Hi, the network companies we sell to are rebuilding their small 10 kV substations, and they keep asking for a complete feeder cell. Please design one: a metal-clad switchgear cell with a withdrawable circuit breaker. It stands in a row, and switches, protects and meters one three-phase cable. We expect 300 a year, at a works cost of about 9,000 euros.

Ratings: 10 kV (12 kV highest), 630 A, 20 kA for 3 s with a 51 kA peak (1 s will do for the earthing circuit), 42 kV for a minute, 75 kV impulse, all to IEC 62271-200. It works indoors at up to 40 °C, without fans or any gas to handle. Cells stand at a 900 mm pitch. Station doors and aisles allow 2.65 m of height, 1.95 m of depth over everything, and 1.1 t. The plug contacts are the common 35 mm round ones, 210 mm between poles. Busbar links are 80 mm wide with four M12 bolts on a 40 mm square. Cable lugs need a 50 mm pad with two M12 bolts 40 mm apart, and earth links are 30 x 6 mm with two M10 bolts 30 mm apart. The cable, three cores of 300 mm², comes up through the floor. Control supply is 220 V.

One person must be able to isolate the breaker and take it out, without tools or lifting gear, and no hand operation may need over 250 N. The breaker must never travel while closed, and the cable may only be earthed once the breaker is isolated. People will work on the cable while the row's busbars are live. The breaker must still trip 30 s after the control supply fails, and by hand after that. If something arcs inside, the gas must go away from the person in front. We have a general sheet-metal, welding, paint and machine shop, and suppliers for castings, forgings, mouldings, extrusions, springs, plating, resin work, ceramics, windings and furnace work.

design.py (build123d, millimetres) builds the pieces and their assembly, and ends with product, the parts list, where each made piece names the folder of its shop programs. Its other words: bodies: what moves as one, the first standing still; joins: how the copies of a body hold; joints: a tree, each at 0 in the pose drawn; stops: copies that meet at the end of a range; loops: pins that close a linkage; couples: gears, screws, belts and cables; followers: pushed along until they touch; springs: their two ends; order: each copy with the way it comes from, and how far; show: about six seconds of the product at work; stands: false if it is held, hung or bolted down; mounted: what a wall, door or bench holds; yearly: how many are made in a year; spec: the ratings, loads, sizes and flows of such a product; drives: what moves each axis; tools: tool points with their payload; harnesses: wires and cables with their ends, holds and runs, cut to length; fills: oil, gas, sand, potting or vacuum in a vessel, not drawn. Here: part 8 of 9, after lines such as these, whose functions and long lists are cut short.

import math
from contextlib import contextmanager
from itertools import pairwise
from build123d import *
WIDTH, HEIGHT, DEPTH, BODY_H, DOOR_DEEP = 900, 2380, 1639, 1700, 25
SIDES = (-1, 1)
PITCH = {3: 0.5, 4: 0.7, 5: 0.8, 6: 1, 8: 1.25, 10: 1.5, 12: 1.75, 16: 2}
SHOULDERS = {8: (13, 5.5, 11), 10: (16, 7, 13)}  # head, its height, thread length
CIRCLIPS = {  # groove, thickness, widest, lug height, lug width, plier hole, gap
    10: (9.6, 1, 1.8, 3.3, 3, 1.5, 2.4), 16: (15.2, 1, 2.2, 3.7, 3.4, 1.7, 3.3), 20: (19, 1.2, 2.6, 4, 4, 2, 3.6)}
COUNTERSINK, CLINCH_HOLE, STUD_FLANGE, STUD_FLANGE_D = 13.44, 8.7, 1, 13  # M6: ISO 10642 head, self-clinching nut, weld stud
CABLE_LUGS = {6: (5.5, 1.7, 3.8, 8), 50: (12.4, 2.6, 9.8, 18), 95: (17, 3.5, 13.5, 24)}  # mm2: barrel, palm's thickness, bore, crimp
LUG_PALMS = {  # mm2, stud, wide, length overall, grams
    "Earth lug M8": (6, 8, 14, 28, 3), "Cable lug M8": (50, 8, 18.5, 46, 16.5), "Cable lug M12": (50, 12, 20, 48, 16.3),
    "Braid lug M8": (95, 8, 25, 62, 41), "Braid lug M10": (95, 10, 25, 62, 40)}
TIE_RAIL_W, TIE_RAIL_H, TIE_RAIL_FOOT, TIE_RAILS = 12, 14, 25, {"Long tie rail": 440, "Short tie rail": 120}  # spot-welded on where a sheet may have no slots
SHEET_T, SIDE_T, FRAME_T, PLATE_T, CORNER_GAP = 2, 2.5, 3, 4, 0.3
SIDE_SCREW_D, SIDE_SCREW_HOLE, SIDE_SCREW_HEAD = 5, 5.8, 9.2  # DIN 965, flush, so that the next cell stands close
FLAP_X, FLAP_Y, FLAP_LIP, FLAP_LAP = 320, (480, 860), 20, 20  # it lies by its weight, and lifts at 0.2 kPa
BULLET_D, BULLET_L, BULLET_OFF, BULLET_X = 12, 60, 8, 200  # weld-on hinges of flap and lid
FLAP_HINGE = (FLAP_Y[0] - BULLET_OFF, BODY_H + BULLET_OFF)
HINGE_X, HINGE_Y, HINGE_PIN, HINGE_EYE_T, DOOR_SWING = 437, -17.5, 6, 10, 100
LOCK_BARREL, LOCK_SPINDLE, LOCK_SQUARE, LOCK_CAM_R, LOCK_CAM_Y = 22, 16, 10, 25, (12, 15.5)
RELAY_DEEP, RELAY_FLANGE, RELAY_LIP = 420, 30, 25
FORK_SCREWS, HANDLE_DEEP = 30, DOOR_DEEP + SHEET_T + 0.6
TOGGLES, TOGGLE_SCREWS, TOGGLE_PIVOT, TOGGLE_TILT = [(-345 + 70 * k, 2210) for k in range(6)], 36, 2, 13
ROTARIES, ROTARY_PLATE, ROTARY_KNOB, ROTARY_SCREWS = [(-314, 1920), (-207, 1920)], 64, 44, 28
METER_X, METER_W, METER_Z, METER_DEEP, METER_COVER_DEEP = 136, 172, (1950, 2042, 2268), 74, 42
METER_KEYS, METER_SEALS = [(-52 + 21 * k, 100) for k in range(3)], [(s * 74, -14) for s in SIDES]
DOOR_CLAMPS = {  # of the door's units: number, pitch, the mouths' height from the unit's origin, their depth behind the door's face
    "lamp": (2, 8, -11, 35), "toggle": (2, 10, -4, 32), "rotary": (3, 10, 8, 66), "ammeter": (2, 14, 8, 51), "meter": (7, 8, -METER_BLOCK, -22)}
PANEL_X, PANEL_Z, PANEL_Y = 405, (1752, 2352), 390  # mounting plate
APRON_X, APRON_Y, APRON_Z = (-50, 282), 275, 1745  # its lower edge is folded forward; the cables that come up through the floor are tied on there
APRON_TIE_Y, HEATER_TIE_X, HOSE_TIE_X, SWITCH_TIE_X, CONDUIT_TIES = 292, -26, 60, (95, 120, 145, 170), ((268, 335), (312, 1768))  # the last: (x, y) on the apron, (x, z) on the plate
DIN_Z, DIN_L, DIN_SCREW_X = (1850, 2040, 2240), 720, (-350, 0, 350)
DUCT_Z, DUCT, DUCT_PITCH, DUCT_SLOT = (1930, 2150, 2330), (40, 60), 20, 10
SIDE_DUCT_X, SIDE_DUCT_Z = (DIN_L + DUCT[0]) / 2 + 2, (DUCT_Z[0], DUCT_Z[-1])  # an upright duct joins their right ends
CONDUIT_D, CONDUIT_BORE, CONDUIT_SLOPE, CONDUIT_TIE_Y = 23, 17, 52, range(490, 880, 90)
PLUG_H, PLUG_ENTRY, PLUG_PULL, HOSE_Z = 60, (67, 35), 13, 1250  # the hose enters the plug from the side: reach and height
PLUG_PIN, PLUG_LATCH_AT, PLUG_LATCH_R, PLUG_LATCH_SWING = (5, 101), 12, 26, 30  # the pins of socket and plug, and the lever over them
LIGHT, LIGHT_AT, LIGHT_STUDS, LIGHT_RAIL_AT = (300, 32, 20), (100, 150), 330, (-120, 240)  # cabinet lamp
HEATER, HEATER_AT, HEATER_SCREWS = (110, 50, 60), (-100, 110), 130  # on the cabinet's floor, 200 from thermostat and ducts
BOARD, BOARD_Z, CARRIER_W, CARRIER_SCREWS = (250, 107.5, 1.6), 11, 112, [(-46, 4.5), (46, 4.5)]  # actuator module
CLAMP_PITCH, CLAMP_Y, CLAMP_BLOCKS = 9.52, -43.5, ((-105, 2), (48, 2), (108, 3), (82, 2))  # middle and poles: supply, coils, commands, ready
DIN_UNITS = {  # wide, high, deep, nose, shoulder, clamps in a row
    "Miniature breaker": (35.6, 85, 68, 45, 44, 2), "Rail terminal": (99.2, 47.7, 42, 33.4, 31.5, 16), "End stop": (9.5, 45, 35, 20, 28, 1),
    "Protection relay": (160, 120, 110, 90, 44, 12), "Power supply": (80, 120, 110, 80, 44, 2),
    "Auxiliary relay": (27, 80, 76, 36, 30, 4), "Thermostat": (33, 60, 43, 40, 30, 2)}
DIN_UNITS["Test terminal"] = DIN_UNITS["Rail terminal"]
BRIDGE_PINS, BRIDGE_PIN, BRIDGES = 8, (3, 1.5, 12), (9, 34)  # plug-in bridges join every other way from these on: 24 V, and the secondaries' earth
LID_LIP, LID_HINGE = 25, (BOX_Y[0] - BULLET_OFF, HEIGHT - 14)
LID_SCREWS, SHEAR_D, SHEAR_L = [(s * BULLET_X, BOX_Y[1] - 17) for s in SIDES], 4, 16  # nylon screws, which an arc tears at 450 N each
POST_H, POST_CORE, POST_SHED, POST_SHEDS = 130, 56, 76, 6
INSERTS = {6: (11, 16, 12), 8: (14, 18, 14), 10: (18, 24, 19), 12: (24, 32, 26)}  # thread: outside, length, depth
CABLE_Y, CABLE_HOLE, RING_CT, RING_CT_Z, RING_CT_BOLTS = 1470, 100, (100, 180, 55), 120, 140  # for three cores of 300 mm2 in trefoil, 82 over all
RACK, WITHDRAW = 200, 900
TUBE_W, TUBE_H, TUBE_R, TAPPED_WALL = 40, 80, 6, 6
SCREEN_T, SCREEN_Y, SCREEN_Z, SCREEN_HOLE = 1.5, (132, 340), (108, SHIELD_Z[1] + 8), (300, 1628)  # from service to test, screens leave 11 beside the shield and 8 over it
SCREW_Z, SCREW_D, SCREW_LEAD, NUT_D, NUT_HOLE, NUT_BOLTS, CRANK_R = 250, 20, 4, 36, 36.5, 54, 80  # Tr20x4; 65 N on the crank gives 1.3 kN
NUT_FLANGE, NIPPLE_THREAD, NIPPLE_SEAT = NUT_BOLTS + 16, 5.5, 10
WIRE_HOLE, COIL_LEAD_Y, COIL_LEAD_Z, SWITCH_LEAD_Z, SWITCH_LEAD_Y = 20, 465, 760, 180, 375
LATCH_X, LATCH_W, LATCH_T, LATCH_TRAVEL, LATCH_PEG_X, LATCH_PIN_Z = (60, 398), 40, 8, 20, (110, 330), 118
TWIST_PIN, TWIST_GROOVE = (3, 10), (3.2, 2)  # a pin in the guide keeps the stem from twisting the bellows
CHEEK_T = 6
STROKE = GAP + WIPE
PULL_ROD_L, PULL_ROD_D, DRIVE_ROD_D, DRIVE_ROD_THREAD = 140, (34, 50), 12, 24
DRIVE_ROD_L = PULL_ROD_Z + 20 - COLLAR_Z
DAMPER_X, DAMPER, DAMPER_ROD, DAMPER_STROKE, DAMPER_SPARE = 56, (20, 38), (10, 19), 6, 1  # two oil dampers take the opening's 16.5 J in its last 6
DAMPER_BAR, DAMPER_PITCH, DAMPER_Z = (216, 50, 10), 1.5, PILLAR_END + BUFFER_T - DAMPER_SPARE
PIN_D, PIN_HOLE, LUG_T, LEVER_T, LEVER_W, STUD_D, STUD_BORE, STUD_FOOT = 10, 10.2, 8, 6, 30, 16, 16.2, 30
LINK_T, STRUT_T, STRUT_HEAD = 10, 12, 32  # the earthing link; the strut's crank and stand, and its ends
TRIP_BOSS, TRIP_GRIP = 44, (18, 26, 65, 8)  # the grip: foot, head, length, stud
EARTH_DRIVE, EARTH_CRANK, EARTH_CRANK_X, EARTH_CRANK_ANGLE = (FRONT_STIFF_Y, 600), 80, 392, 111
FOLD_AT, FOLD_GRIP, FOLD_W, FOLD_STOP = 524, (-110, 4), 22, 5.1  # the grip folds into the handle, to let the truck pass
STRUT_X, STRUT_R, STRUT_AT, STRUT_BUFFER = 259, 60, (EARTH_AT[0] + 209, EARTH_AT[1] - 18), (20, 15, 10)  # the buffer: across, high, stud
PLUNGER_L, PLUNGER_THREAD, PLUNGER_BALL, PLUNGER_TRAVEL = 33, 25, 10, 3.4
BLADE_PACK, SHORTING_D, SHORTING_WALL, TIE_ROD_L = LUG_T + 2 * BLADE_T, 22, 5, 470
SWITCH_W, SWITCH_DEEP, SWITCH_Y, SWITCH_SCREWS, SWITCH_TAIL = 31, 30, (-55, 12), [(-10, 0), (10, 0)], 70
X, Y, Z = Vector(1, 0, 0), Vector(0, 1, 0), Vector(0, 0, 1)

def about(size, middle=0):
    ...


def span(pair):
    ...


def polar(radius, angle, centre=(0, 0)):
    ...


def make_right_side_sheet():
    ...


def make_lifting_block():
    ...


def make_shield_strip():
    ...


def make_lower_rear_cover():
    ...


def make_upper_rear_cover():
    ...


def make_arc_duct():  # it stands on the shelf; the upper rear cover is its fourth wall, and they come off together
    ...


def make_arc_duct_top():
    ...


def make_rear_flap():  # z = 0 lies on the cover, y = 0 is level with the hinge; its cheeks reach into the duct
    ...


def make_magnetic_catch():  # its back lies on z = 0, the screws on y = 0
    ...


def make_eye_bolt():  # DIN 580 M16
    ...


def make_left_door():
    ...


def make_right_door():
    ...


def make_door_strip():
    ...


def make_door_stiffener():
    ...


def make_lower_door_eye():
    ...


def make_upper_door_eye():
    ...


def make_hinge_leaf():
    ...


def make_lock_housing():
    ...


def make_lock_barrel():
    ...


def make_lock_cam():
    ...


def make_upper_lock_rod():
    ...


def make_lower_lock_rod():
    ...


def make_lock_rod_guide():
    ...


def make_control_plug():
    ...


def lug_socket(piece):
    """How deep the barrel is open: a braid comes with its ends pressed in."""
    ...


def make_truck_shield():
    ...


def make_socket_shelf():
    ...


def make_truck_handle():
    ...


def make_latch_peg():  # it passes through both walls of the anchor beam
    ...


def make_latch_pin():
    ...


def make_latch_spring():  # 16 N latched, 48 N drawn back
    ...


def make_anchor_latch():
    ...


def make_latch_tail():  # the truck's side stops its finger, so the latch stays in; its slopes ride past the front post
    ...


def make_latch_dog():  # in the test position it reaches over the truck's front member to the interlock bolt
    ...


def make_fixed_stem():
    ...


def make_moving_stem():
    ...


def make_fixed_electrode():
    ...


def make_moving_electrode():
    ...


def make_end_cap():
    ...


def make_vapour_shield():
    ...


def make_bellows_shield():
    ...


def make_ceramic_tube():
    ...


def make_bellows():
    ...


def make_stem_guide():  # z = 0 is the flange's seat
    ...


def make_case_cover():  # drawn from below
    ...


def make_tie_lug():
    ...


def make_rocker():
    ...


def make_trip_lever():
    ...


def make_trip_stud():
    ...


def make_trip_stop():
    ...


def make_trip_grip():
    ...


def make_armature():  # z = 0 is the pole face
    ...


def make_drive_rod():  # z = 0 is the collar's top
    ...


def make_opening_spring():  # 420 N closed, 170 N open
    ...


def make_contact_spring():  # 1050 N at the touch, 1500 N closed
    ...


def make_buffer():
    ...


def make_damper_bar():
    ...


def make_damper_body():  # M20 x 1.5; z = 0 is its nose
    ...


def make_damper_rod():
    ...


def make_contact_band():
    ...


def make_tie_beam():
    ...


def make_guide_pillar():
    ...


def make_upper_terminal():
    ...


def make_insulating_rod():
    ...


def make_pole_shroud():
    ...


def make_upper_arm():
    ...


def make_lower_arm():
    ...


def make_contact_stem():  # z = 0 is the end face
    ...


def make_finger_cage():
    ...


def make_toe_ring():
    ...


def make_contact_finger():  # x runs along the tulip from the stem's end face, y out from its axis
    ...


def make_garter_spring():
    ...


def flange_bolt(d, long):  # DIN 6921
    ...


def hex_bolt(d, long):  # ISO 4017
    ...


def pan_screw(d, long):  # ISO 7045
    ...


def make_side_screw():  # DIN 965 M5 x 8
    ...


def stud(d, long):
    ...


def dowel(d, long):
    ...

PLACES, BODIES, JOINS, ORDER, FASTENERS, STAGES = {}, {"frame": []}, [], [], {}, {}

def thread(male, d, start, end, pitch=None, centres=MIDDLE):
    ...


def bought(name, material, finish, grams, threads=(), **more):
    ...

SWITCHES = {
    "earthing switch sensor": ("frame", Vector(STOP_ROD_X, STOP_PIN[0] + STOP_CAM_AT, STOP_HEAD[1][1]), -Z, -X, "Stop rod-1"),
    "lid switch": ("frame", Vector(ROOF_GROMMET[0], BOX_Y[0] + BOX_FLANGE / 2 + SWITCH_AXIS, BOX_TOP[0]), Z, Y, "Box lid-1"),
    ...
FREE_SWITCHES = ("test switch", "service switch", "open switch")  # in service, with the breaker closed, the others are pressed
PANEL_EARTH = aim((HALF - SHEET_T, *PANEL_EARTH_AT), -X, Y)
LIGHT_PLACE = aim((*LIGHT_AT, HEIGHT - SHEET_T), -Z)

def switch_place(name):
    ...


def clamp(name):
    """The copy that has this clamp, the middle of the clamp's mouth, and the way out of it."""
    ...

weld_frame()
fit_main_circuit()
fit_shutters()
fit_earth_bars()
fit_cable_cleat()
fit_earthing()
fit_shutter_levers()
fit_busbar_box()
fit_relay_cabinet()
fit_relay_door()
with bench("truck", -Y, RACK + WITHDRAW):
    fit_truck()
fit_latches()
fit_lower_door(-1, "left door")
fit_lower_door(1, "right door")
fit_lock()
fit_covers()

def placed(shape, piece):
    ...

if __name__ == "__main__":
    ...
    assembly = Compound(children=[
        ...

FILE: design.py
        *placed(make_contact_band(), "Contact band"),  # Contact band
        *placed(make_fixed_stem(), "Fixed stem"),  # Fixed stem
        *placed(make_end_cap(), "End cap"),  # End cap
        *placed(make_ceramic_tube(), "Ceramic tube"),  # Ceramic tube
        *placed(make_vapour_shield(), "Vapour shield"),  # Vapour shield
        *placed(make_fixed_electrode(), "Fixed electrode"),  # Fixed electrode
        *placed(make_moving_electrode(), "Moving electrode"),  # Moving electrode
        *placed(make_moving_stem(), "Moving stem"),  # Moving stem
        *placed(make_bellows_shield(), "Bellows shield"),  # Bellows shield
        *placed(make_bellows(), "Bellows"),  # Bellows
        *placed(make_stem_guide(), "Stem guide"),  # Stem guide
        *placed(dowel(*TWIST_PIN), "Spring pin 3x10"),  # Spring pin 3x10
        *placed(make_upper_terminal(), "Upper terminal"),  # Upper terminal
        *placed(flange_bolt(6, 20), "Flange bolt M6x20"),  # Flange bolt M6x20
        *placed(make_insulating_rod(), "Insulating rod"),  # Insulating rod
        *placed(stud(10, 35), "Stud M10x35"),  # Stud M10x35
        *placed(make_opening_spring(), "Opening spring"),  # Opening spring
        *placed(make_armature(), "Armature"),  # Armature
        *placed(make_drive_rod(), "Drive rod"),  # Drive rod
        *placed(make_contact_spring(), "Contact spring"),  # Contact spring
        *placed(make_guide_pillar(), "Guide pillar"),  # Guide pillar
        *placed(make_tie_beam(), "Tie beam"),  # Tie beam
        *placed(make_tie_lug(), "Tie lug"),  # Tie lug
        *placed(flange_bolt(6, 25), "Flange bolt M6x25"),  # Flange bolt M6x25
        *placed(make_buffer(), "Buffer"),  # Buffer
        *placed(make_damper_bar(), "Damper bar"),  # Damper bar
        *placed(make_damper_body(), "Damper body"),  # Damper body
        *placed(make_damper_rod(), "Damper rod"),  # Damper rod
        *placed(make_rocker(), "Rocker"),  # Rocker
        *placed(make_case_cover(), "Case cover"),  # Case cover
        *placed(make_pole_shroud(), "Pole shroud"),  # Pole shroud
        *placed(hex_bolt(10, 100), "Bolt M10x100"),  # Bolt M10x100
        *placed(dowel(6, 24), "Spring pin 6x24"),  # Spring pin 6x24

        *placed(make_lower_arm(), "Lower arm"),  # Lower arm
        *placed(make_contact_stem(), "Contact stem"),  # Contact stem
        *placed(make_finger_cage(), "Finger cage"),  # Finger cage
        *placed(make_toe_ring(), "Toe ring"),  # Toe ring
        *placed(make_contact_finger(), "Contact finger"),  # Contact finger
        *placed(make_garter_spring(), "Garter spring"),  # Garter spring
        *placed(make_upper_arm(), "Upper arm"),  # Upper arm
        *placed(make_truck_shield(), "Truck shield"),  # Truck shield
        *placed(make_socket_shelf(), "Socket shelf"),  # Socket shelf
        *placed(make_shield_strip(), "Shield strip"),  # Shield strip
        *placed(make_truck_handle(), "Truck handle"),  # Truck handle
        *placed(make_trip_stud(), "Trip stud"),  # Trip stud
        *placed(make_trip_stop(), "Trip stop"),  # Trip stop
        *placed(make_trip_lever(), "Trip lever"),  # Trip lever
        *placed(make_trip_grip(), "Trip grip"),  # Trip grip
        *placed(make_anchor_latch(), "Anchor latch"),  # Anchor latch
        *placed(make_latch_tail(), "Latch tail"),  # Latch tail
        *placed(make_latch_dog(), "Latch dog"),  # Latch dog
        *placed(make_latch_spring(), "Latch spring"),  # Latch spring
        *placed(make_latch_pin(), "Latch pin"),  # Latch pin
        *placed(make_latch_peg(), "Latch peg"),  # Latch peg
        *placed(make_control_plug(), "Control plug"),  # Control plug
        *placed(make_left_door(), "Left door"),  # Left door
        *placed(make_door_strip(), "Door strip"),  # Door strip
        *placed(make_door_stiffener(), "Door stiffener"),  # Door stiffener
        *placed(make_lower_door_eye(), "Lower door eye"),  # Lower door eye
        *placed(make_upper_door_eye(), "Upper door eye"),  # Upper door eye
        *placed(make_hinge_leaf(), "Hinge leaf"),  # Hinge leaf
        *placed(pan_screw(6, 12), "Pan screw M6x12"),  # Pan screw M6x12
        *placed(dowel(6, 60), "Grooved pin 6x60"),  # Grooved pin 6x60
        *placed(make_right_door(), "Right door"),  # Right door
        *placed(make_lock_rod_guide(), "Lock rod guide"),  # Lock rod guide
        *placed(make_lower_lock_rod(), "Lower lock rod"),  # Lower lock rod
        *placed(make_upper_lock_rod(), "Upper lock rod"),  # Upper lock rod
        *placed(make_lock_cam(), "Lock cam"),  # Lock cam
        *placed(make_lock_housing(), "Lock housing"),  # Lock housing
        *placed(make_lock_barrel(), "Lock barrel"),  # Lock barrel
        *placed(make_eye_bolt(), "Eye bolt"),  # Eye bolt
        *placed(make_lifting_block(), "Lifting block"),  # Lifting block
        *placed(make_lower_rear_cover(), "Lower rear cover"),  # Lower rear cover
        *placed(make_upper_rear_cover(), "Upper rear cover"),  # Upper rear cover
        *placed(make_arc_duct(), "Arc duct"),  # Arc duct
        *placed(make_arc_duct_top(), "Arc duct top"),  # Arc duct top
        *placed(make_rear_flap(), "Rear flap"),  # Rear flap
        *placed(make_magnetic_catch(), "Magnetic catch"),  # Magnetic catch
        *placed(make_right_side_sheet(), "Right side sheet"),  # Right side sheet
        *placed(make_side_screw(), "Side screw"),  # Side screw
    ])


# ---------------------------------------------------------------- Product
BODY_PAINT, DOOR_PAINT, INNER_PAINT = "#56708c paint", "#aaa797 paint", "#9fb2c2 paint"


def made(material, finish, *names, **more):
    return {name: {"folder": name.lower().replace(" ", "_"), "material": material, "finish": finish, **more} for name in names}


def hinge(name, on, at, axis, travel=None, moves=None, **more):
    return {"name": name, "type": "hinge", "on": on, "moves": moves or name, "at": list(at), "axis": list(axis), **({"range": travel} if travel else {}), **more}


def slide(name, on, at, axis, travel, moves=None, **more):
    return {**hinge(name, on, at, axis, [0, travel], moves, **more), "type": "slide"}


def stop(joint, at, *between):
    return {"joint": joint, "at": at, "between": list(between)}


def slotted(slot_body, pin_body, at, along, axis=X):
    return {"type": "slot", "between": [slot_body, pin_body], "at": list(at), "axis": list(axis), "along": list(along)}


def spring(name, start_body, start, end_body, end):
    return {"copy": name, "from": [start_body, list(start)], "to": [end_body, list(end)]}


def spindle_thread(deep):
    end = -deep - span(LOCK_CAM_Y)
    return thread(False, 6, end, end + 14)


PIECES = {
    **made("mild steel S235", BODY_PAINT, "Floor", "Roof", "Left side sheet", "Right side sheet", "Rear post", "Rear sill", "Cross rail", "Rear head rail"),
    **made("mild steel S235", DOOR_PAINT, "Front post", "Head rail", "Hinge eye", "Door strip", "Lock rod guide", "Hinge lug", "Lower door eye", "Upper door eye"),
    **made("mild steel S235", INNER_PAINT, "Left mid post", "Right mid post", "Truck guide", "Top rail", "Rear bay rail", "Front stiffener", "Rear stiffener",
           "Insulator beam", "Contact beam", "Beam leg", "Shelf ledge", "Partition", "Partition rib", "Running rail", "Rail nose", "Lock keeper", "Stop rod guide", "Ring CT stand", "Lever stud", "Lever stop",
           "Handle stud", "Plunger block", "Strut stand", "Truck side", "Truck front member", "Truck rear member", "Nut member", "Truck arm",
           "Truck post", "Truck beam", "Guide sleeve", "Floating sleeve", "Crush sleeve", "Bolt guide", "Shutter ramp", "Axle", "Truck shield", "Truck handle", "Drive case", "Handle plate", "Lifting block",
           "Right upright", "Switch plate", "Switch stand", "Switch hanger", "Padlock eye", "Shutter hasp", "Trip stud", "Trip stop", "Cover strip", "Hatch strip", "Shield strip",
           "Anchor stop", "Open switch plate", "Service switch plate", "Mid post plate", "Rear post plate"),
    **made("mild steel S235", INNER_PAINT, "Left upright", threads=thread(False, 25, TUBE_H / 2, TUBE_H / 2 - FRAME_T, 1.5, [(HOSE_Z, 0)])),
    **made("mild steel S235", INNER_PAINT, "Socket shelf", threads=thread(False, 25, -PLATE_T, 0, 1.5)),
    **made("steel DC01", INNER_PAINT, "Side screen", "Top screen"),
    **made("steel DC01", BODY_PAINT, "Lower rear cover", "Upper rear cover", "Relief flap", "Box front wall", "Box rear wall", "Box lid",
           "Left cabinet side", "Right cabinet side", "Cabinet top", "Cabinet floor", "Cabinet back", "Arc duct", "Arc duct top", "Rear flap"),
    **made("mild steel S235", BODY_PAINT, "Panel pillar", "Stay bracket", "Box rib", "Lid switch plate"),
    **made("mild steel S235", DOOR_PAINT, "Door stay bracket", folder="stay_bracket"),
    **made("steel DC01", DOOR_PAINT, "Left door", "Right door", "Door stiffener", "Relay door"),
    **made("galvanised steel DX51D", "zinc steel", "Hatch", "Mounting plate", "Case cover", "Earthed shelf"),
    **made("mild steel S235", "#b02a20 paint", "Shutter", "Shutter tie", "Floating tie", "Shutter lug", "Shutter peg", "Trip lever"),
    **made("structural steel S355", "#b02a20 paint", "Rocker", "Earthing handle", "Earthing grip"),
    **made("structural steel S355", INNER_PAINT, "Left case cheek", "Right case cheek", "Rocker hanger", "Handle stop"),
    **made("structural steel S355", "zinc steel", "Tie beam", "Damper bar"),
    **made("structural steel S355", "yellow zinc steel", "Earthing link"),
    **made("alloy steel 42CrMo4", "zinc steel", "Guide rod"),
    **made("mild steel S235", "zinc steel", "Hinge leaf", "Upper lock rod", "Lower lock rod", "Anchor beam", "Anchor shoe", "Screw pedestal", "Latch peg", "Anchor latch",
           "Crank", "Stop washer", "Tie lug", "Actuator pot", "Actuator core", "Armature", "Shutter lever", "Shaft hub", "Blade arm", "Shaft crank",
           "Stop lever", "Stop rod", "Strut crank", "Latch tail", "Door stay", "Box tie", "Latch dog", "Bolt collar", "Lever hub", "Bearing spacer"),
    **made("mild steel S235", "yellow zinc steel", "Hinge fork"),
    **made("steel C45", "zinc steel", "Wheel", "Earthing shaft", "Guide pillar", "Interlock bolt", "Shutter roller", "Link pin", "Earthing pin", "Latch pin",
           "Roller pin", "Strut pin", "Strut rod", "Strut tube"),
    **made("steel C45", "blackened steel", "Racking screw"),
    **made("bronze CuSn12", "bronze", "Racking nut", "Shaft bearing"),
    **made("stainless steel 304", "stainless steel", "Drive rod", threads=thread(True, DRIVE_ROD_D, DRIVE_ROD_L - DRIVE_ROD_THREAD, DRIVE_ROD_L)),
    **made("stainless steel 304", "stainless steel", "Finger cage", "Toe ring"),
    **made("acetal (POM)", "black plastic", "Crank grip", "Shutter spacer", "Shutter washer"),
    **made("copper ETP", "copper", "Bushing bar", "Riser A", "Riser B", "Riser C", "Dropper", "Lower link", "Earthing knife", "Cable bar", "Upper arm", "Lower arm",
           "Upper terminal", "Lower terminal", "Terminal pad", "CT primary", "CT leg", "CT terminal", "Earthing blade", "Shorting tube", "Earth bar", "Earth strip", "Earth bond", "Arrester strip"),
    **made("copper ETP", "silver", "Fixed contact", "Contact stem", "Contact finger"),
    **made("phosphor bronze", "bronze", "Earth wiper"),
    **made("aluminium 6101-T6", "yellow paint", "Busbar A"),
    **made("aluminium 6101-T6", "green paint", "Busbar B"),
    **made("aluminium 6101-T6", "red paint", "Busbar C"),
    **made("aluminium 6061-T6", "aluminium", "Centring ring"),
    **made("cast epoxy", "#1e1a18 plastic", "Post insulator", "Pole housing", "Insulating rod"),
    **made("cast epoxy", "#5a2416 plastic", "Bushing", "CT body"),
    **made("G10 laminate", "#a5a66c plastic", "Relief panel"),
    **made("PC V0", "white plastic", "Pole shroud"),
    **made("PC V0", "clear", "Module hood", "Module end"),
    **made("FR4", "green plastic", "Actuator board"),
    **made("PA6-GF30", "black plastic", "Coil bobbin"),
    **made("copper OFHC", "silver", "Fixed stem", "Moving stem"),
    **made("copper OFHC", "copper", "Vapour shield"),
    **made("copper-chromium contact", "copper", "Fixed electrode", "Moving electrode"),
    **made("ceramic Al2O3", "white", "Ceramic tube"),
    **made("nickel alloy Kovar", "steel", "End cap"),
    **made("stainless steel 316L", "stainless steel", "Bellows", "Bellows shield"),
    **made("PEEK", "#c8b48c plastic", "Stem guide"),
    **made("grain-oriented electrical steel", "steel", "CT core"),
    **made("copper winding", "copper", "CT winding", "Actuator coil"),
    **made("magnet NdFeB", "nickel plated", "Ring magnet"),
    **made("spring steel", "blackened steel", "Opening spring", "Contact spring", "Latch spring", "Strut spring"),
    **made("steel DC01", INNER_PAINT, "Long tie rail", "Short tie rail"),
    **made("mild steel S235", INNER_PAINT, "Conduit stay"),
    **made("mild steel S235", DOOR_PAINT, "Door loom arm"),
    **{f"Insert M{d}": bought(f"blind knurled moulding insert M{d}, {outside} x {long}", "brass", "brass", round(0.0055 * outside ** 2 * long), thread(False, d, 0, -deep))
       for d, (outside, long, deep) in INSERTS.items()},
    "Contact band": bought("louvred sliding contact band for a 22 mm stem, 800 A", "beryllium copper", "silver", 8),
    "Garter spring": bought("garter spring 6 x 66, wire 1.2", "stainless spring steel 301", "stainless steel", 19, flexible=True),
    "Surge arrester": bought("metal-oxide surge arrester 12 kV 10 kA, M12 ends", "silicone over zinc oxide", "#7a3a30 plastic", 1400, thread(False, 12, 0, 24) + thread(False, 12, POST_H, POST_H - 24)),
    "Earth fault CT": bought("core-balance current transformer 25/1, window 100", "epoxy, steel and copper", "#5a2416 plastic", 3600, thread(False, 8, 0, 16, centres=[(x, 0) for x in about(RING_CT_BOLTS)])),
    "CT terminal block": bought("sealable terminal block 4-way 500 V 20 A", "PA6-GF30 V0", "orange plastic", 60),
    "Cable seal": bought("stepped cable sleeve for a 100 mm hole", "rubber EPDM", "black rubber", 55),
    "Buffer": bought("buffer ring 30 x 15.5 x 8", "rubber PU", "black rubber", 5),
    "Damper body": bought("self-compensating hydraulic shock absorber M20 x 1.5, stroke 7, 12 J, 3 m/s", "steel", "nickel plated", 52, thread(True, DAMPER[0], 0, -DAMPER[1], DAMPER_PITCH)),
    "Damper rod": bought("self-compensating hydraulic shock absorber M20 x 1.5, stroke 7, 12 J, 3 m/s", "hardened steel", "hardened steel", 11),
    "Magnetic catch": bought("magnetic catch 50 N, two-screw fixing", "zinc", "zinc steel", 70),
    "Lid buffer": bought("self-adhesive rubber buffer 20 x 10, hole 4.5", "rubber", "black rubber", 4),
    "Strut buffer": bought("stop buffer 20 x 15 with a stud M6 x 10", "rubber PU", "black rubber", 9, thread(True, 6, 0, -STRUT_BUFFER[2])),
    "Shear screw": bought("nylon pan head screw M4 x 16", "PA6", "white plastic", 0.4, thread(True, SHEAR_D, 0, -SHEAR_L)),
    "Side screw": bought("countersunk cross-recess screw M5 x 8, class 8.8, zinc plated, DIN 965", "steel, class 8.8", "zinc steel", 1.5, thread(True, SIDE_SCREW_D, -SIDE_T, -8)),
    "Contact washer": bought("conical contact washer NF E 25-511 Z M12, 24 x 12.4 x 1.6", "spring steel", "zinc steel", 4),
    "Flanged bush": bought("flanged sintered bush 20 x 26 x 32, flange 32 x 3", "sintered bronze", "bronze", 52),
    "Bullet hinge pin": bought("weld-on barrel hinge with welding ribs, 12 x 60", "mild steel S235", BODY_PAINT, 36),
    "Bullet hinge socket": bought("weld-on barrel hinge with welding ribs, 12 x 60", "mild steel S235", BODY_PAINT, 22),
    "Eye bolt": bought("eye bolt DIN580 M16, 700 kg, steel C15E, zinc-plated", "steel", "zinc steel", 280, thread(True, 16, 0, -27)),
    "Plunger body": bought("ball plunger M16 x 33, socket, steel, 50 to 110 N", "mild steel", "blackened steel", 39, thread(True, 16, 0, -PLUNGER_L)),
    "Plunger pin": bought("ball plunger M16 x 33, socket, steel, 50 to 110 N", "hardened steel", "hardened steel", 4),
    "Clamp collar": bought("slit clamp collar 30 x 54 x 15 with its screw M6", "steel", "zinc steel", 180),
    "Grease nipple": bought("straight grease nipple DIN 71412 A M6", "steel", "zinc steel", 3.5, thread(True, 6, 0, -NIPPLE_THREAD)),
    "Trip grip": bought("fixed taper grip 26 x 65 with a steel stud M8 x 8", "PA6-GF30", "black plastic", 38, thread(True, 8, 0, -TRIP_GRIP[3])),
    "Lock housing": bought("quarter-turn key lock with oval plate, 37 deep", "zinc", "brass", 70),
    "Lock barrel": bought("quarter-turn key lock with oval plate, 37 deep", "zinc", "brass", 60, spindle_thread(DOOR_DEEP + LOCK_CAM_Y[0])),
    "Lock cam": bought("two-pin rod cam, square 10", "steel", "zinc steel", 45),
    "Handle housing": bought("quarter-turn L-handle with oval plate", "zinc", "chrome", 70),
    "Door handle": bought("quarter-turn L-handle with oval plate", "zinc", "black paint", 180, spindle_thread(HANDLE_DEEP)),
    "Handle tongue": bought("flat cam 47, square 10", "steel", "zinc steel", 30),
    **{f"{colour} {piece}": bought(f"panel lamp 22 mm with white bezel, LED 220 V 1 W, {colour.lower()}", "pc", finish, grams, threads)
       for colour in ("Green", "Yellow", "Red") for piece, finish, grams, threads in (("lamp", "white plastic", 12, thread(True, 22, 0, -27, 1.5)), ("lens", colour.lower() + " plastic", 2, ()))},
    "Lamp nut": bought("panel ring nut M22 x 1.5", "pa6", "black plastic", 2, thread(False, 22, 0, 5, 1.5)),
    "Toggle case": bought("toggle switch, two-screw fixing, on-off, DPST, 10 A 250 V", "steel and thermoset plastic", "nickel plated", 40, thread(False, 3, -SHEET_T, -12, centres=[(0, v) for v in about(TOGGLE_SCREWS)])),
    "Toggle lever": bought("toggle switch, two-screw fixing, on-off, DPST, 10 A 250 V", "brass", "chrome", 5),
    "Rotary body": bought("rotary cam switch 25 A 400 V, 1-0-2 with spring return to 0, plate 64 x 64", "pa6", "black plastic", 130, thread(False, 4, 0, -12, centres=[(u, 0) for u in about(ROTARY_SCREWS)])),
    "Rotary plate": bought("rotary cam switch 25 A 400 V, 1-0-2 with spring return to 0, plate 64 x 64", "abs", "#d0cdc4 plastic", 18),
    "Rotary knob": bought("rotary cam switch 25 A 400 V, 1-0-2 with spring return to 0, plate 64 x 64", "pa6", "black plastic", 16),
    **{"Ammeter " + piece: bought("moving-iron panel ammeter 72 x 72, 600/5 A", material, finish, grams) for piece, material, finish, grams in
       (("case", "PC V0", "black plastic", 170), ("dial", "aluminium", "white paint", 9), ("glass", "glass", "clear", 8))},
    "Ammeter clip": bought("retaining clip frame for a 72 mm panel meter", "pa6", "black plastic", 12),
    "Meter case": bought("three-phase energy meter 3 x 100 V 5 A 2 W", "PC V0 with boards", "#c4c4b4 plastic", 1400, thread(False, 4, METER_COVER_DEEP - 2, METER_COVER_DEEP - 14, centres=METER_SEALS)),
    "Meter display": bought("three-phase energy meter 3 x 100 V 5 A 2 W", "glass", "#8a9068 plastic", 17),
    "Meter key": bought("three-phase energy meter 3 x 100 V 5 A 2 W", "PC V0", "dark grey plastic", 0.5),
    "Meter cover": bought("terminal cover of the energy meter", "PC V0", "#c4c4b4 plastic", 70),
    **{piece: bought(name, "PA6-GF30 V0", finish, grams) for piece, name, finish, grams in (
        ("Miniature breaker", "circuit breaker 2-pole C6 400 V", "white plastic", 200), ("Rail terminal", "terminal block for a 35 mm rail, 16 separate ways, 4 mm2 500 V 32 A", "light grey plastic", 144),
        ("End stop", "screw end clip for a 35 mm rail", "dark grey plastic", 10), ("Protection relay", "overcurrent and earth-fault relay 24 V 5 A 8 W", "#30507a plastic", 1500),
        ("Power supply", "buffered switchgear supply unit 220 V to 24 V 120 W, with a capacitor store of 1 kJ", "grey plastic", 900),
        ("Auxiliary relay", "plug-in relay 24 V 2 CO 6 A with rail socket", "orange plastic", 100),
        ("Test terminal", "test disconnect terminal block for a 35 mm rail, 16 separate ways with shorting sockets, 4 mm2 500 V 20 A", "light grey plastic", 190),
        ("Thermostat", "cabinet thermostat 230 V 10 A", "light grey plastic", 40))},
    "DIN rail": bought("DIN rail 35 x 7.5, slotted, 720 long", "steel", "zinc steel", 230),
    "Wire duct": bought("slotted wiring duct 40 x 60, 720 long", "PVC", "grey plastic", 260),
    "Duct cover": bought("snap-on cover for a 40 mm wiring duct, 716 long", "PVC", "grey plastic", 75),
    "Side duct": bought("solid-wall wiring duct 40 x 60 with end caps, 440 long", "PVC", "grey plastic", 180),
    "Side duct cover": bought("snap-on cover for a 40 mm wiring duct, 436 long", "PVC", "grey plastic", 46),
    "Terminal bridge": bought("insulated plug-in bridge 32 A for terminal blocks of 6.2 pitch, with a sprung pin for every other way", "copper in PA6", "red plastic", 7),
    "Board carrier": bought("rail-mounting profile for boards 107.5 wide, cut 250 long", "PVC", "green plastic", 200,
                            [{"male": False, "d": 3, "pitch": PITCH[3], "from": [s * BOARD[0] / 2, *p], "to": [s * (BOARD[0] / 2 - 12), *p]} for s in SIDES for p in CARRIER_SCREWS]),
    "Tube plug": bought("ribbed plug for rectangular tube 80 x 40 x 3", "LDPE", "black plastic", 14),
    "Disc spring": bought("disc spring DIN 2093 B, 16 x 8.2 x 0.6, 410 N", "spring steel", "blackened steel", 0.7, flexible=True),
    "Conduit gland": bought("conduit gland M25 x 1.5 for metal hose of 17 bore and 23 outside", "brass", "nickel plated", 70, thread(True, 25, 0, -12, 1.5)),
    "Cable gland": bought("cable gland M25 x 1.5 with a seal for four cables of 5 mm", "brass", "nickel plated", 60, thread(True, 25, 0, -12, 1.5)),
    "Switch body": bought("limit switch 31 wide, rounded plunger, 1 NC 1 NO, 240 V 3 A, with gland", "PA6-GF30 V0", "red plastic", 95),
    "Switch plunger": bought("limit switch 31 wide, rounded plunger, 1 NC 1 NO, 240 V 3 A, with gland", "stainless steel", "steel", 7),
    "Cabinet lamp": bought("LED cabinet lamp 230 V 5 W, 300 long", "PC V0", "white plastic", 140),
    "Cabinet heater": bought("PTC cabinet heater 230 V 50 W, self-limiting, insulated, screw fixing", "PA6-GF30 V0", "black plastic", 300),
    "Weld stud": bought("large-flange weld stud M6 x 16, flange 13, steel 4.8, copper plated", "mild steel", "copper", 4.3, thread(True, 6, 2, 16)),
    "Clinch nut": {"bought": "CLINCH M6"},
    **{piece: bought(f"bare ring terminal {section} mm2, M{d}", "copper, tinned", "tin", grams) for piece, (section, d, *_, grams) in LUG_PALMS.items()},
    "Cable clip": bought("P-clip 20 mm, band 15 wide, plastic-coated steel, M6", "zinc steel", "black plastic", 12),
    "Conduit clip": bought("P-clip 23 mm, band 15 wide, zinc-plated steel, M6", "zinc steel", "zinc steel", 13),
    **{f"Grommet {WIRE_HOLE}x{wall}": bought(f"push-in grommet with tapered lip, hole 20, bore 15, for {wall} mm sheet", "rubber", "black rubber", 2) for wall in (SCREEN_T, SHEET_T, FRAME_T, CHEEK_T)},
    "Cleat half": bought("half of a two-bolt cable cleat for 75 to 90 mm", "PA6-GF30 V0", "black plastic", 310),
    "Rod bush": bought("wrapped bush 12 x 14 x 8, PTFE-lined bronze", "bronze", "bronze", 2.6),
    "Tie rod": {"bought": f"ROD M10x{TIE_ROD_L}"},
    "Cable tie": bought("nylon tie 4.8 x 200, cut short", "PA6", "white plastic", 1, flexible=True),
    "Gland nut": bought("gland lock nut M25 x 1.5", "brass", "nickel plated", 10, thread(False, 25, 0, 4, 1.5)),
    "Control socket": bought("heavy-duty connector 24-pole 16 A 500 V with latch", "aluminium", "grey paint", 220),
    "Control plug": bought("heavy-duty connector 24-pole 16 A 500 V with latch", "aluminium", "grey paint", 300),
    "Plug latch": bought("heavy-duty connector 24-pole 16 A 500 V with latch", "steel", "zinc steel", 65),
    "Conical washer": bought("conical spring washer DIN 6796 M12", "spring steel", "zinc steel", 12),
    "Wave washer": bought("wave spring washer 39 x 33 x 0.5, 100 N at 3.2 high", "spring steel", "blackened steel", 1.3, flexible=True),
    "Stud M10x35": {"bought": "ROD M10x35"},
    "Grooved pin 6x45": bought("grooved pin ISO 8745 6 x 45, half-length taper grooves", "steel", "yellow zinc steel", 10),
    "Grooved pin 6x60": bought("grooved pin ISO 8742 6 x 60, centre grooves", "steel", "zinc steel", 13),
    **{f"Spring pin {d}x{long}": bought(f"slotted spring pin ISO 8752 {d} x {long}, heavy duty", "spring steel", "blackened steel", grams) for d, long, grams in ((3, 10, 0.3), (3, 40, 1.3), (6, 24, 3), (6, 40, 5), (8, 14, 3), (8, 45, 10))},
    **{f"Circlip {d}": bought(f"shaft circlip DIN 471 {d} x {thick}, groove {groove} x {thick + 0.1:.1f}", "spring steel", "blackened steel", round(d * d / 300, 1)) for d, (groove, thick, *_) in CIRCLIPS.items()},
    **{f"Shoulder screw {d}x{long}": bought(f"shoulder screw {d} x {long}, M{d - 2}, ISO 7379, 12.9", "steel", "blackened steel", grams, thread(True, d - 2, 0, -SHOULDERS[d][2]))
       for d, long, grams in ((8, 16, 14), (8, 20, 16), (10, 50, 45))},
    "Shoulder screw 8x4": bought("short shoulder screw 8 x 4, M6", "steel", "blackened steel", 8.5, thread(True, 6, 0, -SHOULDERS[8][2])),
    **FASTENERS,
}

CRANK_TURN = 360 * RACK / SCREW_LEAD
FLAP_REACH = (FLAP_Y[1] - FLAP_HINGE[0], BULLET_OFF - SHEET_T)
FLAP_SWING = math.degrees(math.atan2(FLAP_REACH[1], FLAP_REACH[0]) + math.acos((RELAY_DEEP - SHEET_T - FLAP_HINGE[0]) / math.hypot(*FLAP_REACH)))
LID_SWING = 2 * math.degrees(math.atan(BULLET_OFF / (LID_HINGE[1] - HEIGHT + LID_LIP)))
DOORS_OPEN = {"lock": 90, "right door": DOOR_SWING, "left door": DOOR_SWING}
TRIPPED = {**DOORS_OPEN, "breaker": STROKE}
IN_TEST = {**TRIPPED, "crank": CRANK_TURN}
UNLATCHED = {**IN_TEST, "plug latch": PLUG_LATCH_SWING, "plug": PLUG_PULL, "left latch": LATCH_TRAVEL, "right latch": LATCH_TRAVEL}
RELEASE = {name: -1 if name in FREE_SWITCHES else 1 for name in SWITCHES}
LINK_X = EARTH_CRANK_X + LEVER_T + 1 + LINK_T / 2
FOLD_SWING = 180 - 2 * math.degrees(math.atan(LEVER_T / 2 / FOLD_STOP))
SHEAR_TURN = 360 * math.ceil(SHEAR_L / PITCH[SHEAR_D])


# ---------------------------------------------------------------- Wiring
# Main circuit, 10 kV 630 A from the row's busbars: risers, bushings, droppers, tulips, breaker, transformers, cable pads; all bars.
# Earth: the bar on the rear sill takes the arresters' lead, the earthing switch's braid, the truck's floor strip and the relay cabinet's wire.
#   Links from its ends go through the side sheets to the next cells, or to the station's earth. The earth studs are capped for coating.
# The row's wires come at site through the side openings and the top duct, to the upper clamps of X84 to X96.
# Control, 220 V 2 A, fused at 16 A in the row: X88, X89 and, for earth, X90. Q1 feeds the door's lamps (K1 open, K2 fault, K3 closed),
#   Q2 the actuator module, Q3 the 24 V 5 A supply alone, Q4 the cabinet lamp and the heater, each by a toggle.
# 24 V, for the protection relay and all commands: the supply's store, like the module's, lasts for a minute after the 220 V has failed.
#   A bridge takes it to the odd ways X9 to X23, one for each position switch.
# Metering, 100 V 0.1 A from the row's voltage transformer cell: X84 and X86 by Q5, and X85, through the door loom to the energy meter.
# Secondaries, 5 A from the current transformers and 1 A from the earth fault transformer: through two conduits to the test terminals X33 to X46.
#   A bridge on the even ways earths each winding once, at X48.
# Actuator coils, in series, 280 V pulses from the module's capacitors, 16 A to close and 6 A to trip: X3 and X4, hose, plug, socket, left upright, and a plug at each coil.
# Trip, 24 V: the left rotary switch, the protection relay, or the switch of either flap or of the lid by K4, which also trips the row's incomer through X92 and X93.
#   The breaker switch works K3 at the closed end of the stroke; the open switch works K1, from a gap of 6 at the earliest. Between them both lamps are dark.
# Ready, 24 V: the module feeds F1:13 while its trip store is charged and coils, hose and plug conduct. Without it for 1 s the protection relay picks up K2,
#   which lights the yellow lamp and blocks closing. Its alarm contact, on X95 and X96, closes then, and when its own supply fails.
# Close, 24 V: the left rotary switch, which springs back, through K5 (right door shut and earthing switch open), K6 (truck in service or in test) and K7.
#   A command that meets an open interlock, a fault or a closed breaker picks up K7, which then blocks closing until the switch is let go.
HARNESSES = []
LINE, NEUTRAL, PLUS, SIGNAL, COIL = "1.5 mm2 flex brown", "1.5 mm2 flex blue", "0.75 mm2 flex red", "0.75 mm2 flex grey", "1.5 mm2 flex violet"
CURRENT, VOLTAGE, EARTH, STRAP = "2.5 mm2 flex white", "1.5 mm2 flex black", "2.5 mm2 flex green-yellow", "6 mm2 flex green-yellow"
TWO_CORE, TWO_CORE_D, CONDUIT, RELAY_AMPS = "2x0.75 cable", 5.6, f"grey conduit {CONDUIT_BORE}", 0.04
END_LENGTHS = {"ferrule": 5, "screw": 2, "spring": 2, "ring": 11, "Mega-Fit": 14}  # from an end's place to where its free length starts
CT_WAYS = {"A": 43, "B": 39, "C": 35}  # the first of each transformer's four terminals
CT_NETS = ("PROT_S1", "PROT_S2", "METER_S1", "METER_S2")
NETS = [  # name, wire, amps, and the clamps that it is looped through on the panel
    ("L", "2.5 mm2 flex brown", 2, "X88:2 Q4:1 Q3:1 Q2:1 Q1:1"), ("N", "2.5 mm2 flex blue", 2, "X89:2 Q4:3 Q3:3 Q2:3 Q1:3"), ("PE", EARTH, 0, "X1:1 X48:1 X90:2"),
    ("L_LAMPS", LINE, 0.02, "Q1:2 K1:1 K2:1 K3:1"), ("N_LAMPS", NEUTRAL, 0.02, "Q1:4 X52:2"),
    ("L_GREEN", LINE, 0.01, "K1:3 X49:2"), ("L_YELLOW", LINE, 0.01, "K2:3 X50:2"), ("L_RED", LINE, 0.01, "K3:3 X51:2"),
    ("L_MODULE>LINE", LINE, 1, "Q2:2 A1:2"), ("N_MODULE>GND", NEUTRAL, 1, "Q2:4 A1:1"), ("L_SUPPLY", LINE, 0.7, "Q3:2 G1:1"), ("N_SUPPLY", NEUTRAL, 0.7, "Q3:4 G1:3"),
    ("L_CABINET", LINE, 0.3, "Q4:2 X53:2"), ("N_CABINET", NEUTRAL, 0.3, "X82:2 Q4:4 B1:3"), ("L_LIGHT", LINE, 0.03, "X54:2 X81:2"), ("L_THERMOSTAT", LINE, 0.25, "X55:2 B1:1"),
    ("+24V", PLUS, 1, "X62:2 X57:2 F1:21 F1:24 G1:2 X9:1"), ("+24V", PLUS, 0.02, "X23:1 K4:1"), ("+24V>READY_IN", PLUS, 0.01, "X11:1 A1:8"),
    ("0V", SIGNAL, 1, "F1:23 F1:22 G1:4 K7:4 K6:4 K5:4 K4:4 K3:4 K2:4 K1:4"), ("0V>COMMON", SIGNAL, 0.01, "K1:4 A1:6"),
    ("CLOSE_COIL", COIL, 1, "A1:3 X3:1"), ("TRIP_COIL", COIL, 1, "A1:4 X4:1"),  # a closing pulse every 15 s heats them as 1 A would
    *[(name, SIGNAL, RELAY_AMPS, way) for name, way in (
        ("OPEN", "X10:1 K1:2"), ("FAULT", "F1:20 K2:2"), ("CLOSED", "X12:1 K3:2"), ("ARC", "X20:1 X18:1 X22:1 K4:2"),
        ("DOOR_SHUT", "X24:1 X31:1"), ("INTERLOCK", "X32:1 K5:2"), ("IN_PLACE", "X14:1 K6:2 X16:1"),
        *[(f"SET_{k + 1}", f"X{way}:2 F1:{2 * k + 1}") for k, way in enumerate((58, 59, 60, 61, 65, 66))],
        ("TRIP_IN", "X63:2 F1:19 K4:3 A1:5"), ("INCOMER_1", "K4:6 X92:2"), ("INCOMER_2", "K4:8 X93:2"),
        ("CLOSE_1", "X64:2 K5:1 K7:1 K3:6 K2:6"), ("CLOSE_2", "K5:3 K6:1"), ("CLOSE_3", "K6:3 K7:6"), ("CLOSE_IN", "K7:7 A1:7"),
        ("BLOCK", "K5:5 K6:5 K7:3 K7:2 K3:8 K2:8"), ("READY_OUT", "A1:9 F1:13"), ("ALARM_1", "F1:15 X95:2"), ("ALARM_2", "F1:17 X96:2"))],
    *[(f"CT_{letter}_{CT_NETS[n]}", CURRENT, 5, f"X{way + n}:1 F1:{4 * k + 2 * n + 2}") for k, (letter, way) in enumerate(CT_WAYS.items()) for n in (0, 1)],
    ("CT_0_S1", CURRENT, 1, "X33:1 F1:14"), ("CT_0_S2", CURRENT, 1, "X34:1 F1:16"),
    *[(f"CT_{letter}_{CT_NETS[2 + n]}", CURRENT, 5, f"X{CT_WAYS[letter] + 2 + n}:1 X{68 + 2 * k + n}:2") for k, letter in enumerate("BAC") for n in (0, 1)],
    *[(name, VOLTAGE, 0.1, way) for name, way in (("VT_A_IN", "X84:2 Q5:1"), ("VT_C_IN", "X86:2 Q5:3"), ("VT_A", "Q5:2 X75:2"), ("VT_B", "X85:2 X76:2"), ("VT_C", "Q5:4 X77:2"))],
]
ON_WAY = {int(name[1:-2]): (net.split(">")[0], size, amps) for net, size, amps, way in NETS for name in way.split() if name[0] == "X"}
ON_WAY |= {BRIDGES[0] + 2 * k: ("+24V", PLUS, RELAY_AMPS) for k in range(BRIDGE_PINS)}
DOOR_WIRES = {  # from a terminal, and on from unit to unit; the meter has current in, voltage and current out for A, then B's voltage, then the same for C
    49: "green.1", 50: "yellow.1", 51: "red.1", 52: "green.2 yellow.2 red.2", 53: "toggle1.1 toggle2.1", 54: "toggle1.2", 55: "toggle2.2",
    57: "toggle3.1 toggle4.1 toggle5.1 toggle6.1", 58: "toggle3.2", 59: "toggle4.2", 60: "toggle5.2", 61: "toggle6.2",
    62: "rotary1.2 rotary2.2", 63: "rotary1.1", 64: "rotary1.3", 65: "rotary2.1", 66: "rotary2.3", 68: "ammeter.1", 69: "ammeter.2",
    70: "meter.1", 75: "meter.2", 71: "meter.3", 76: "meter.4", 72: "meter.5", 77: "meter.6", 73: "meter.7"}
SWITCH_WAYS = {  # the first of each switch's two terminals; on the truck, the control plug's pins have the same numbers
    "open switch": 9, "breaker switch": 11, "test switch": 13, "service switch": 15,
    "rear flap switch": 17, "lid switch": 19, "flap switch": 21, "door switch": 23, "earthing switch sensor": 31}
COIL_WAYS, HOSE_WAYS, COIL_NETS = (3, 4), (3, 4, *range(9, 17)), ("CLOSE_COIL", "COIL_AB", "COIL_BC", "TRIP_COIL")
DUCT_Y = PANEL_Y - DUCT[1] / 2


def harness(name, laid):
    HARNESSES.append({"name": name, "after": STAGES.get(laid, laid), "ends": {}, "holds": {}, "runs": [], "wires": [], "cables": []})


def listed(words):
    return {word: [round(v, 2) + 0.0 for v in value] if isinstance(value, (Vector, tuple)) else value for word, value in words.items()}


def copy_at(piece, point):
    """The copy of a piece whose origin lies nearest."""
    gaps = [(place.position - point).length for place in PLACES[piece]]
    return f"{piece}-{gaps.index(min(gaps)) + 1}"


def wire_end(name, on, by, at, out, **more):
    HARNESSES[-1]["ends"][name] = listed({"on": on, "by": by, "at": at, "out": out, **more})
    return name


def hold(name, at, along, **more):
    """With "by" or "tie" it is gripped; without either, a loose breakout."""
    HARNESSES[-1]["holds"][name] = listed({**more, "at": at, "along": along})
    return name


def tie(name, copy, face, up, along, d, **more):
    """A cable tie round a bundle d across that lies on a face."""
    return hold(name, Vector(face) + up * (d / 2 + 0.5), along, tie=copy if copy not in PLACES else copy_at(copy, face), **more)

def led_way(first, points, last, dressed):
    """Between two ends or holds: through the points in fair curves, or straight from one to the next if the wires are dressed."""
    stations = [(HARNESSES[-1]["ends"] | HARNESSES[-1]["holds"])[name] for name in (first, last)]
    tips = [Vector(s["at"]) + Vector(s.get("out", (0, 0, 0))) * END_LENGTHS.get(s.get("by", "ferrule").split()[0], 0) * ("drawn" not in s) for s in stations]
    line = [tips[0], *map(Vector, points), tips[1]]
    if dressed:
        return [Edge.make_line(a, b) for a, b in pairwise(line)]

    def leaving(station, chord):
        along = Vector(station["along"]) if "along" in station and station.keys() & {"by", "tie"} else chord
        return Vector(station["out"]) if "out" in station else along * math.copysign(1, along.dot(chord))

    def handle(way, chord):  # as long as makes the curve an arc
        return way.normalized() * 2 * chord.length / (3 + 3 * max(0, way.normalized().dot(chord.normalized())))

    chords = [b - a for a, b in pairwise(line)]
    ways = [leaving(stations[0], chords[0]), *[u / u.length ** 2 + v / v.length ** 2 for u, v in pairwise(chords)], -leaving(stations[1], -chords[-1])]
    return [Edge.make_bezier(a, a + handle(u, b - a), b - handle(v, b - a), b) for (a, b), (u, v) in zip(pairwise(line), pairwise(ways))]


def run(*way, **more):
    """Ends and holds in turn, and points where the fitter leads it. A loop has its free length, as a number; gives the last name."""
    names = [k for k, item in enumerate(way) if isinstance(item, str)]
    via = [way[0]]
    for a, b in pairwise(names):
        points = [item for item in way[a + 1:b] if not isinstance(item, int)]
        long = way[a + 1] if isinstance(way[a + 1], int) else math.ceil(sum(edge.length for edge in led_way(way[a], points, way[b], "in" in more)) - 0.25)
        via += [long, *[[round(v, 1) for v in point] for point in points], way[b]]
    HARNESSES[-1]["runs"].append({"via": via, **more})
    return way[-1]


def wire(net, size, amps, *pins):
    HARNESSES[-1]["wires"] += [[net, start, finish, size, amps] for start, finish in pairwise(pins)]


def two_core(ways, pins, far):
    """From two terminals, whose pins are given, to pins 1 and 2 of the far end."""
    cores = [[ON_WAY[way][0], pin.split(".")[1], str(k), colour, ON_WAY[way][2]] for k, way, pin, colour in zip((1, 2), ways, pins, ("brown", "blue"))]
    HARNESSES[-1]["cables"].append({"kind": TWO_CORE, "d": TWO_CORE_D, "from": pins[0].split(".")[0], "to": far, "cores": cores})


def rail_end(names):
    """One end for neighbouring clamps of a rail unit; gives its name, and each clamp's pin."""
    (copy, _, out), mouths = clamp(names[0]), [clamp(name)[1] for name in names]
    middle = sum(mouths, Vector()) / len(mouths)
    if names[0][0] == "A":
        name = f"J{board_block(names[0]) + 1}"
        HARNESSES[-1]["ends"][name] = listed({"board": copy, "ref": name, "at": middle + out * CLAMP_PITCH / 2, "out": out})
        return name, [f"{name}.{k + 1}" for k in range(len(names))]
    numbers = [name[1:-2] if name[0] == "X" else name.split(":")[1] for name in names]
    name = wire_end(names[0].replace(":", "/"), copy, "ferrule", middle, out, row=X, pins=listed(dict(zip(numbers, mouths))))
    return name, [f"{name}.{number}" for number in numbers]


def field_end(ways):
    """The lower clamps of the lowest row take what comes up through the floor."""
    return rail_end([f"X{way}:2" for way in ways])


def board_block(name):
    return [k for k, (_, poles) in enumerate(CLAMP_BLOCKS) for _ in range(poles)][int(name.split(":")[1]) - 1]


def ring_end(name, stud):
    return wire_end(name, copy_at("Weld stud", stud.position), "ring M6", (stud * Pos(0, 0, STUD_FLANGE)).position, stud.x_axis.direction, row=stud.z_axis.direction)


def lug_end(name, piece, on):
    (section, stud_d, wide, long, _), place = LUG_PALMS[piece], PLACES[piece][0]
    return wire_end(name, on, f"ring M{stud_d}", (place * Pos(long - wide / 2 - lug_socket(piece), 0, CABLE_LUGS[section][0] / 2)).position, place.x_axis.direction, drawn=piece + "-1", row=place.z_axis.direction, mm2=section)


def switch_end(name):
    """The cable goes in at the switch's own gland."""
    place = switch_place(name)
    return wire_end(name, copy_at("Switch body", place.position), "screw", (place * Pos(0, -SWITCH_TAIL, SWITCH_DEEP / 2)).position, -place.y_axis.direction, row=place.x_axis.direction, pitch=2.6)


def switch_cable(name):
    """Both ends of a position switch's cable; gives the one at the terminals."""
    ways = (SWITCH_WAYS[name], SWITCH_WAYS[name] + 1)
    terminals, pins = field_end(ways)
    two_core(ways, pins, switch_end(name))
    return terminals


def door_end(name, copy, kind, at):
    _, pitch, mouth, deep = DOOR_CLAMPS[kind]
    return wire_end(name, copy, "ferrule", (at[0], deep - DOOR_DEEP, at[1] + mouth), Z * math.copysign(1, mouth), row=X, pitch=pitch, after=STAGES["door hung"])


def in_ducts(names, onward):
    """Leads the wires of these clamps through the nearest slots into a bundle in each duct, which goes on to the left (-1) or right.
    Gives each clamp's pin, and each duct's last breakout."""
    slots, pins, lasts = {}, {}, {}
    for name in sorted(set(names), key=lambda name: tuple(clamp(name)[1])):
        copy, mouth, out = clamp(name)
        unit, number = copy.rsplit("-", 1)
        middle = PLACES[unit][int(number) - 1].position.X
        x = middle + CLAMP_BLOCKS[board_block(name)][0] if name[0] == "A" else middle if DIN_UNITS[unit][0] < 2 * DUCT_PITCH else mouth.X
        slots.setdefault(min(DUCT_Z, key=lambda z: abs(z - mouth.Z)), {}).setdefault((DUCT_PITCH * round(x / DUCT_PITCH), out.Z, copy), []).append(name)
    for z, groups in slots.items():
        stubs = sorted(groups, reverse=onward < 0)
        forks = {x: hold(f"duct {DUCT_Z.index(z) + 1} slot {(x + DIN_L // 2) // DUCT_PITCH}", (x, DUCT_Y, z), X) for x, *_ in stubs[1:]}
        for x, side, copy in stubs:
            name, its_pins = rail_end(groups[x, side, copy])
            pins |= zip(groups[x, side, copy], its_pins)
            start = [forks[x]] if x in forks else [forks[stubs[1][0]], (x + 5 * onward, DUCT_Y, z - 5 * side)]
            run(*start, (x, DUCT_Y, z - side * (DUCT[0] / 2 + 2)), name)
        lasts[z] = run(*forks.values(), **in_duct(z))
    return pins, lasts


def in_duct(z):
    return {"in": f"Wire duct-{DUCT_Z.index(z) + 1}"}


def wire_panel():
    harness("Relay panel", "panel")
    pins, trunks = in_ducts([name for *_, way in NETS for name in way.split()], 1)
    bend, x = 36, SIDE_DUCT_X - 6
    middle = run(trunks[DUCT_Z[1]], hold("side duct", (x, DUCT_Y, DUCT_Z[1]), Z), **in_duct(DUCT_Z[1]))
    for z, inward in zip(SIDE_DUCT_Z, (1, -1)):
        corner = [(x - bend + u, DUCT_Y, z + inward * (bend - v)) for u, v in (polar(bend, angle) for angle in (60, 30, 0))]
        run(trunks[z], *corner, middle, **in_duct(z) if inward < 0 else {"in": "Side duct-1"})
    for *net, way in NETS:
        wire(*net, *[pins[name] for name in way.split()])


def wire_cabinet():
    harness("Panel earth", "cabinet")
    terminal, pins = field_end([BRIDGES[1] + 2 * (BRIDGE_PINS - 1)])
    run(ring_end("stud", PANEL_EARTH), (400, 335, 1795), (310, 360, 1793), terminal)
    wire("PE", EARTH, 0, "stud.1", *pins)

    harness("Cabinet lamp", "cabinet")
    ways, (x, y) = (81, 82), LIGHT_RAIL_AT
    terminals, pins = rail_end([f"X{way}:1" for way in ways])
    lamp = wire_end("lamp", "Cabinet lamp-1", "spring", (LIGHT_PLACE * Pos(-LIGHT[0] / 2, 8, 13)).position, -X, row=Y, pitch=2.6)
    run(terminals, *[(x, DUCT_Y + 5, z) for z in about(DUCT[0], DUCT_Z[-1])], (x, DUCT_Y - 25, HEIGHT - 8),
        tie("top", "Short tie rail", (x, y, HEIGHT - SHEET_T - TIE_RAIL_H), -Z, -Y, TWO_CORE_D), lamp)
    two_core(ways, pins, lamp)

    harness("Heater", "cell")
    thermostat, pins = rail_end(["B1:2", "B1:4"])
    heater = wire_end("heater", "Cabinet heater-1", "lead", (HEATER_AT[0] + 35, HEATER_AT[1] + HEATER[1] / 2, BODY_H + 16), Y, row=X, pitch=4)
    run(thermostat, apron_tie("apron", HEATER_TIE_X, 6))
    run("apron", heater, cover="white braid")
    for k, net, pin, colour in zip((1, 2), ("L_HEATER", "N_CABINET"), pins, ("brown", "blue")):
        wire(net, f"0.75 mm2 silicone {colour}", 0.25, pin, f"heater.{k}")


def apron_tie(name, x, d):
    return tie(name, "Mounting plate-1", (x, APRON_TIE_Y, APRON_Z), Z, -Y, d)
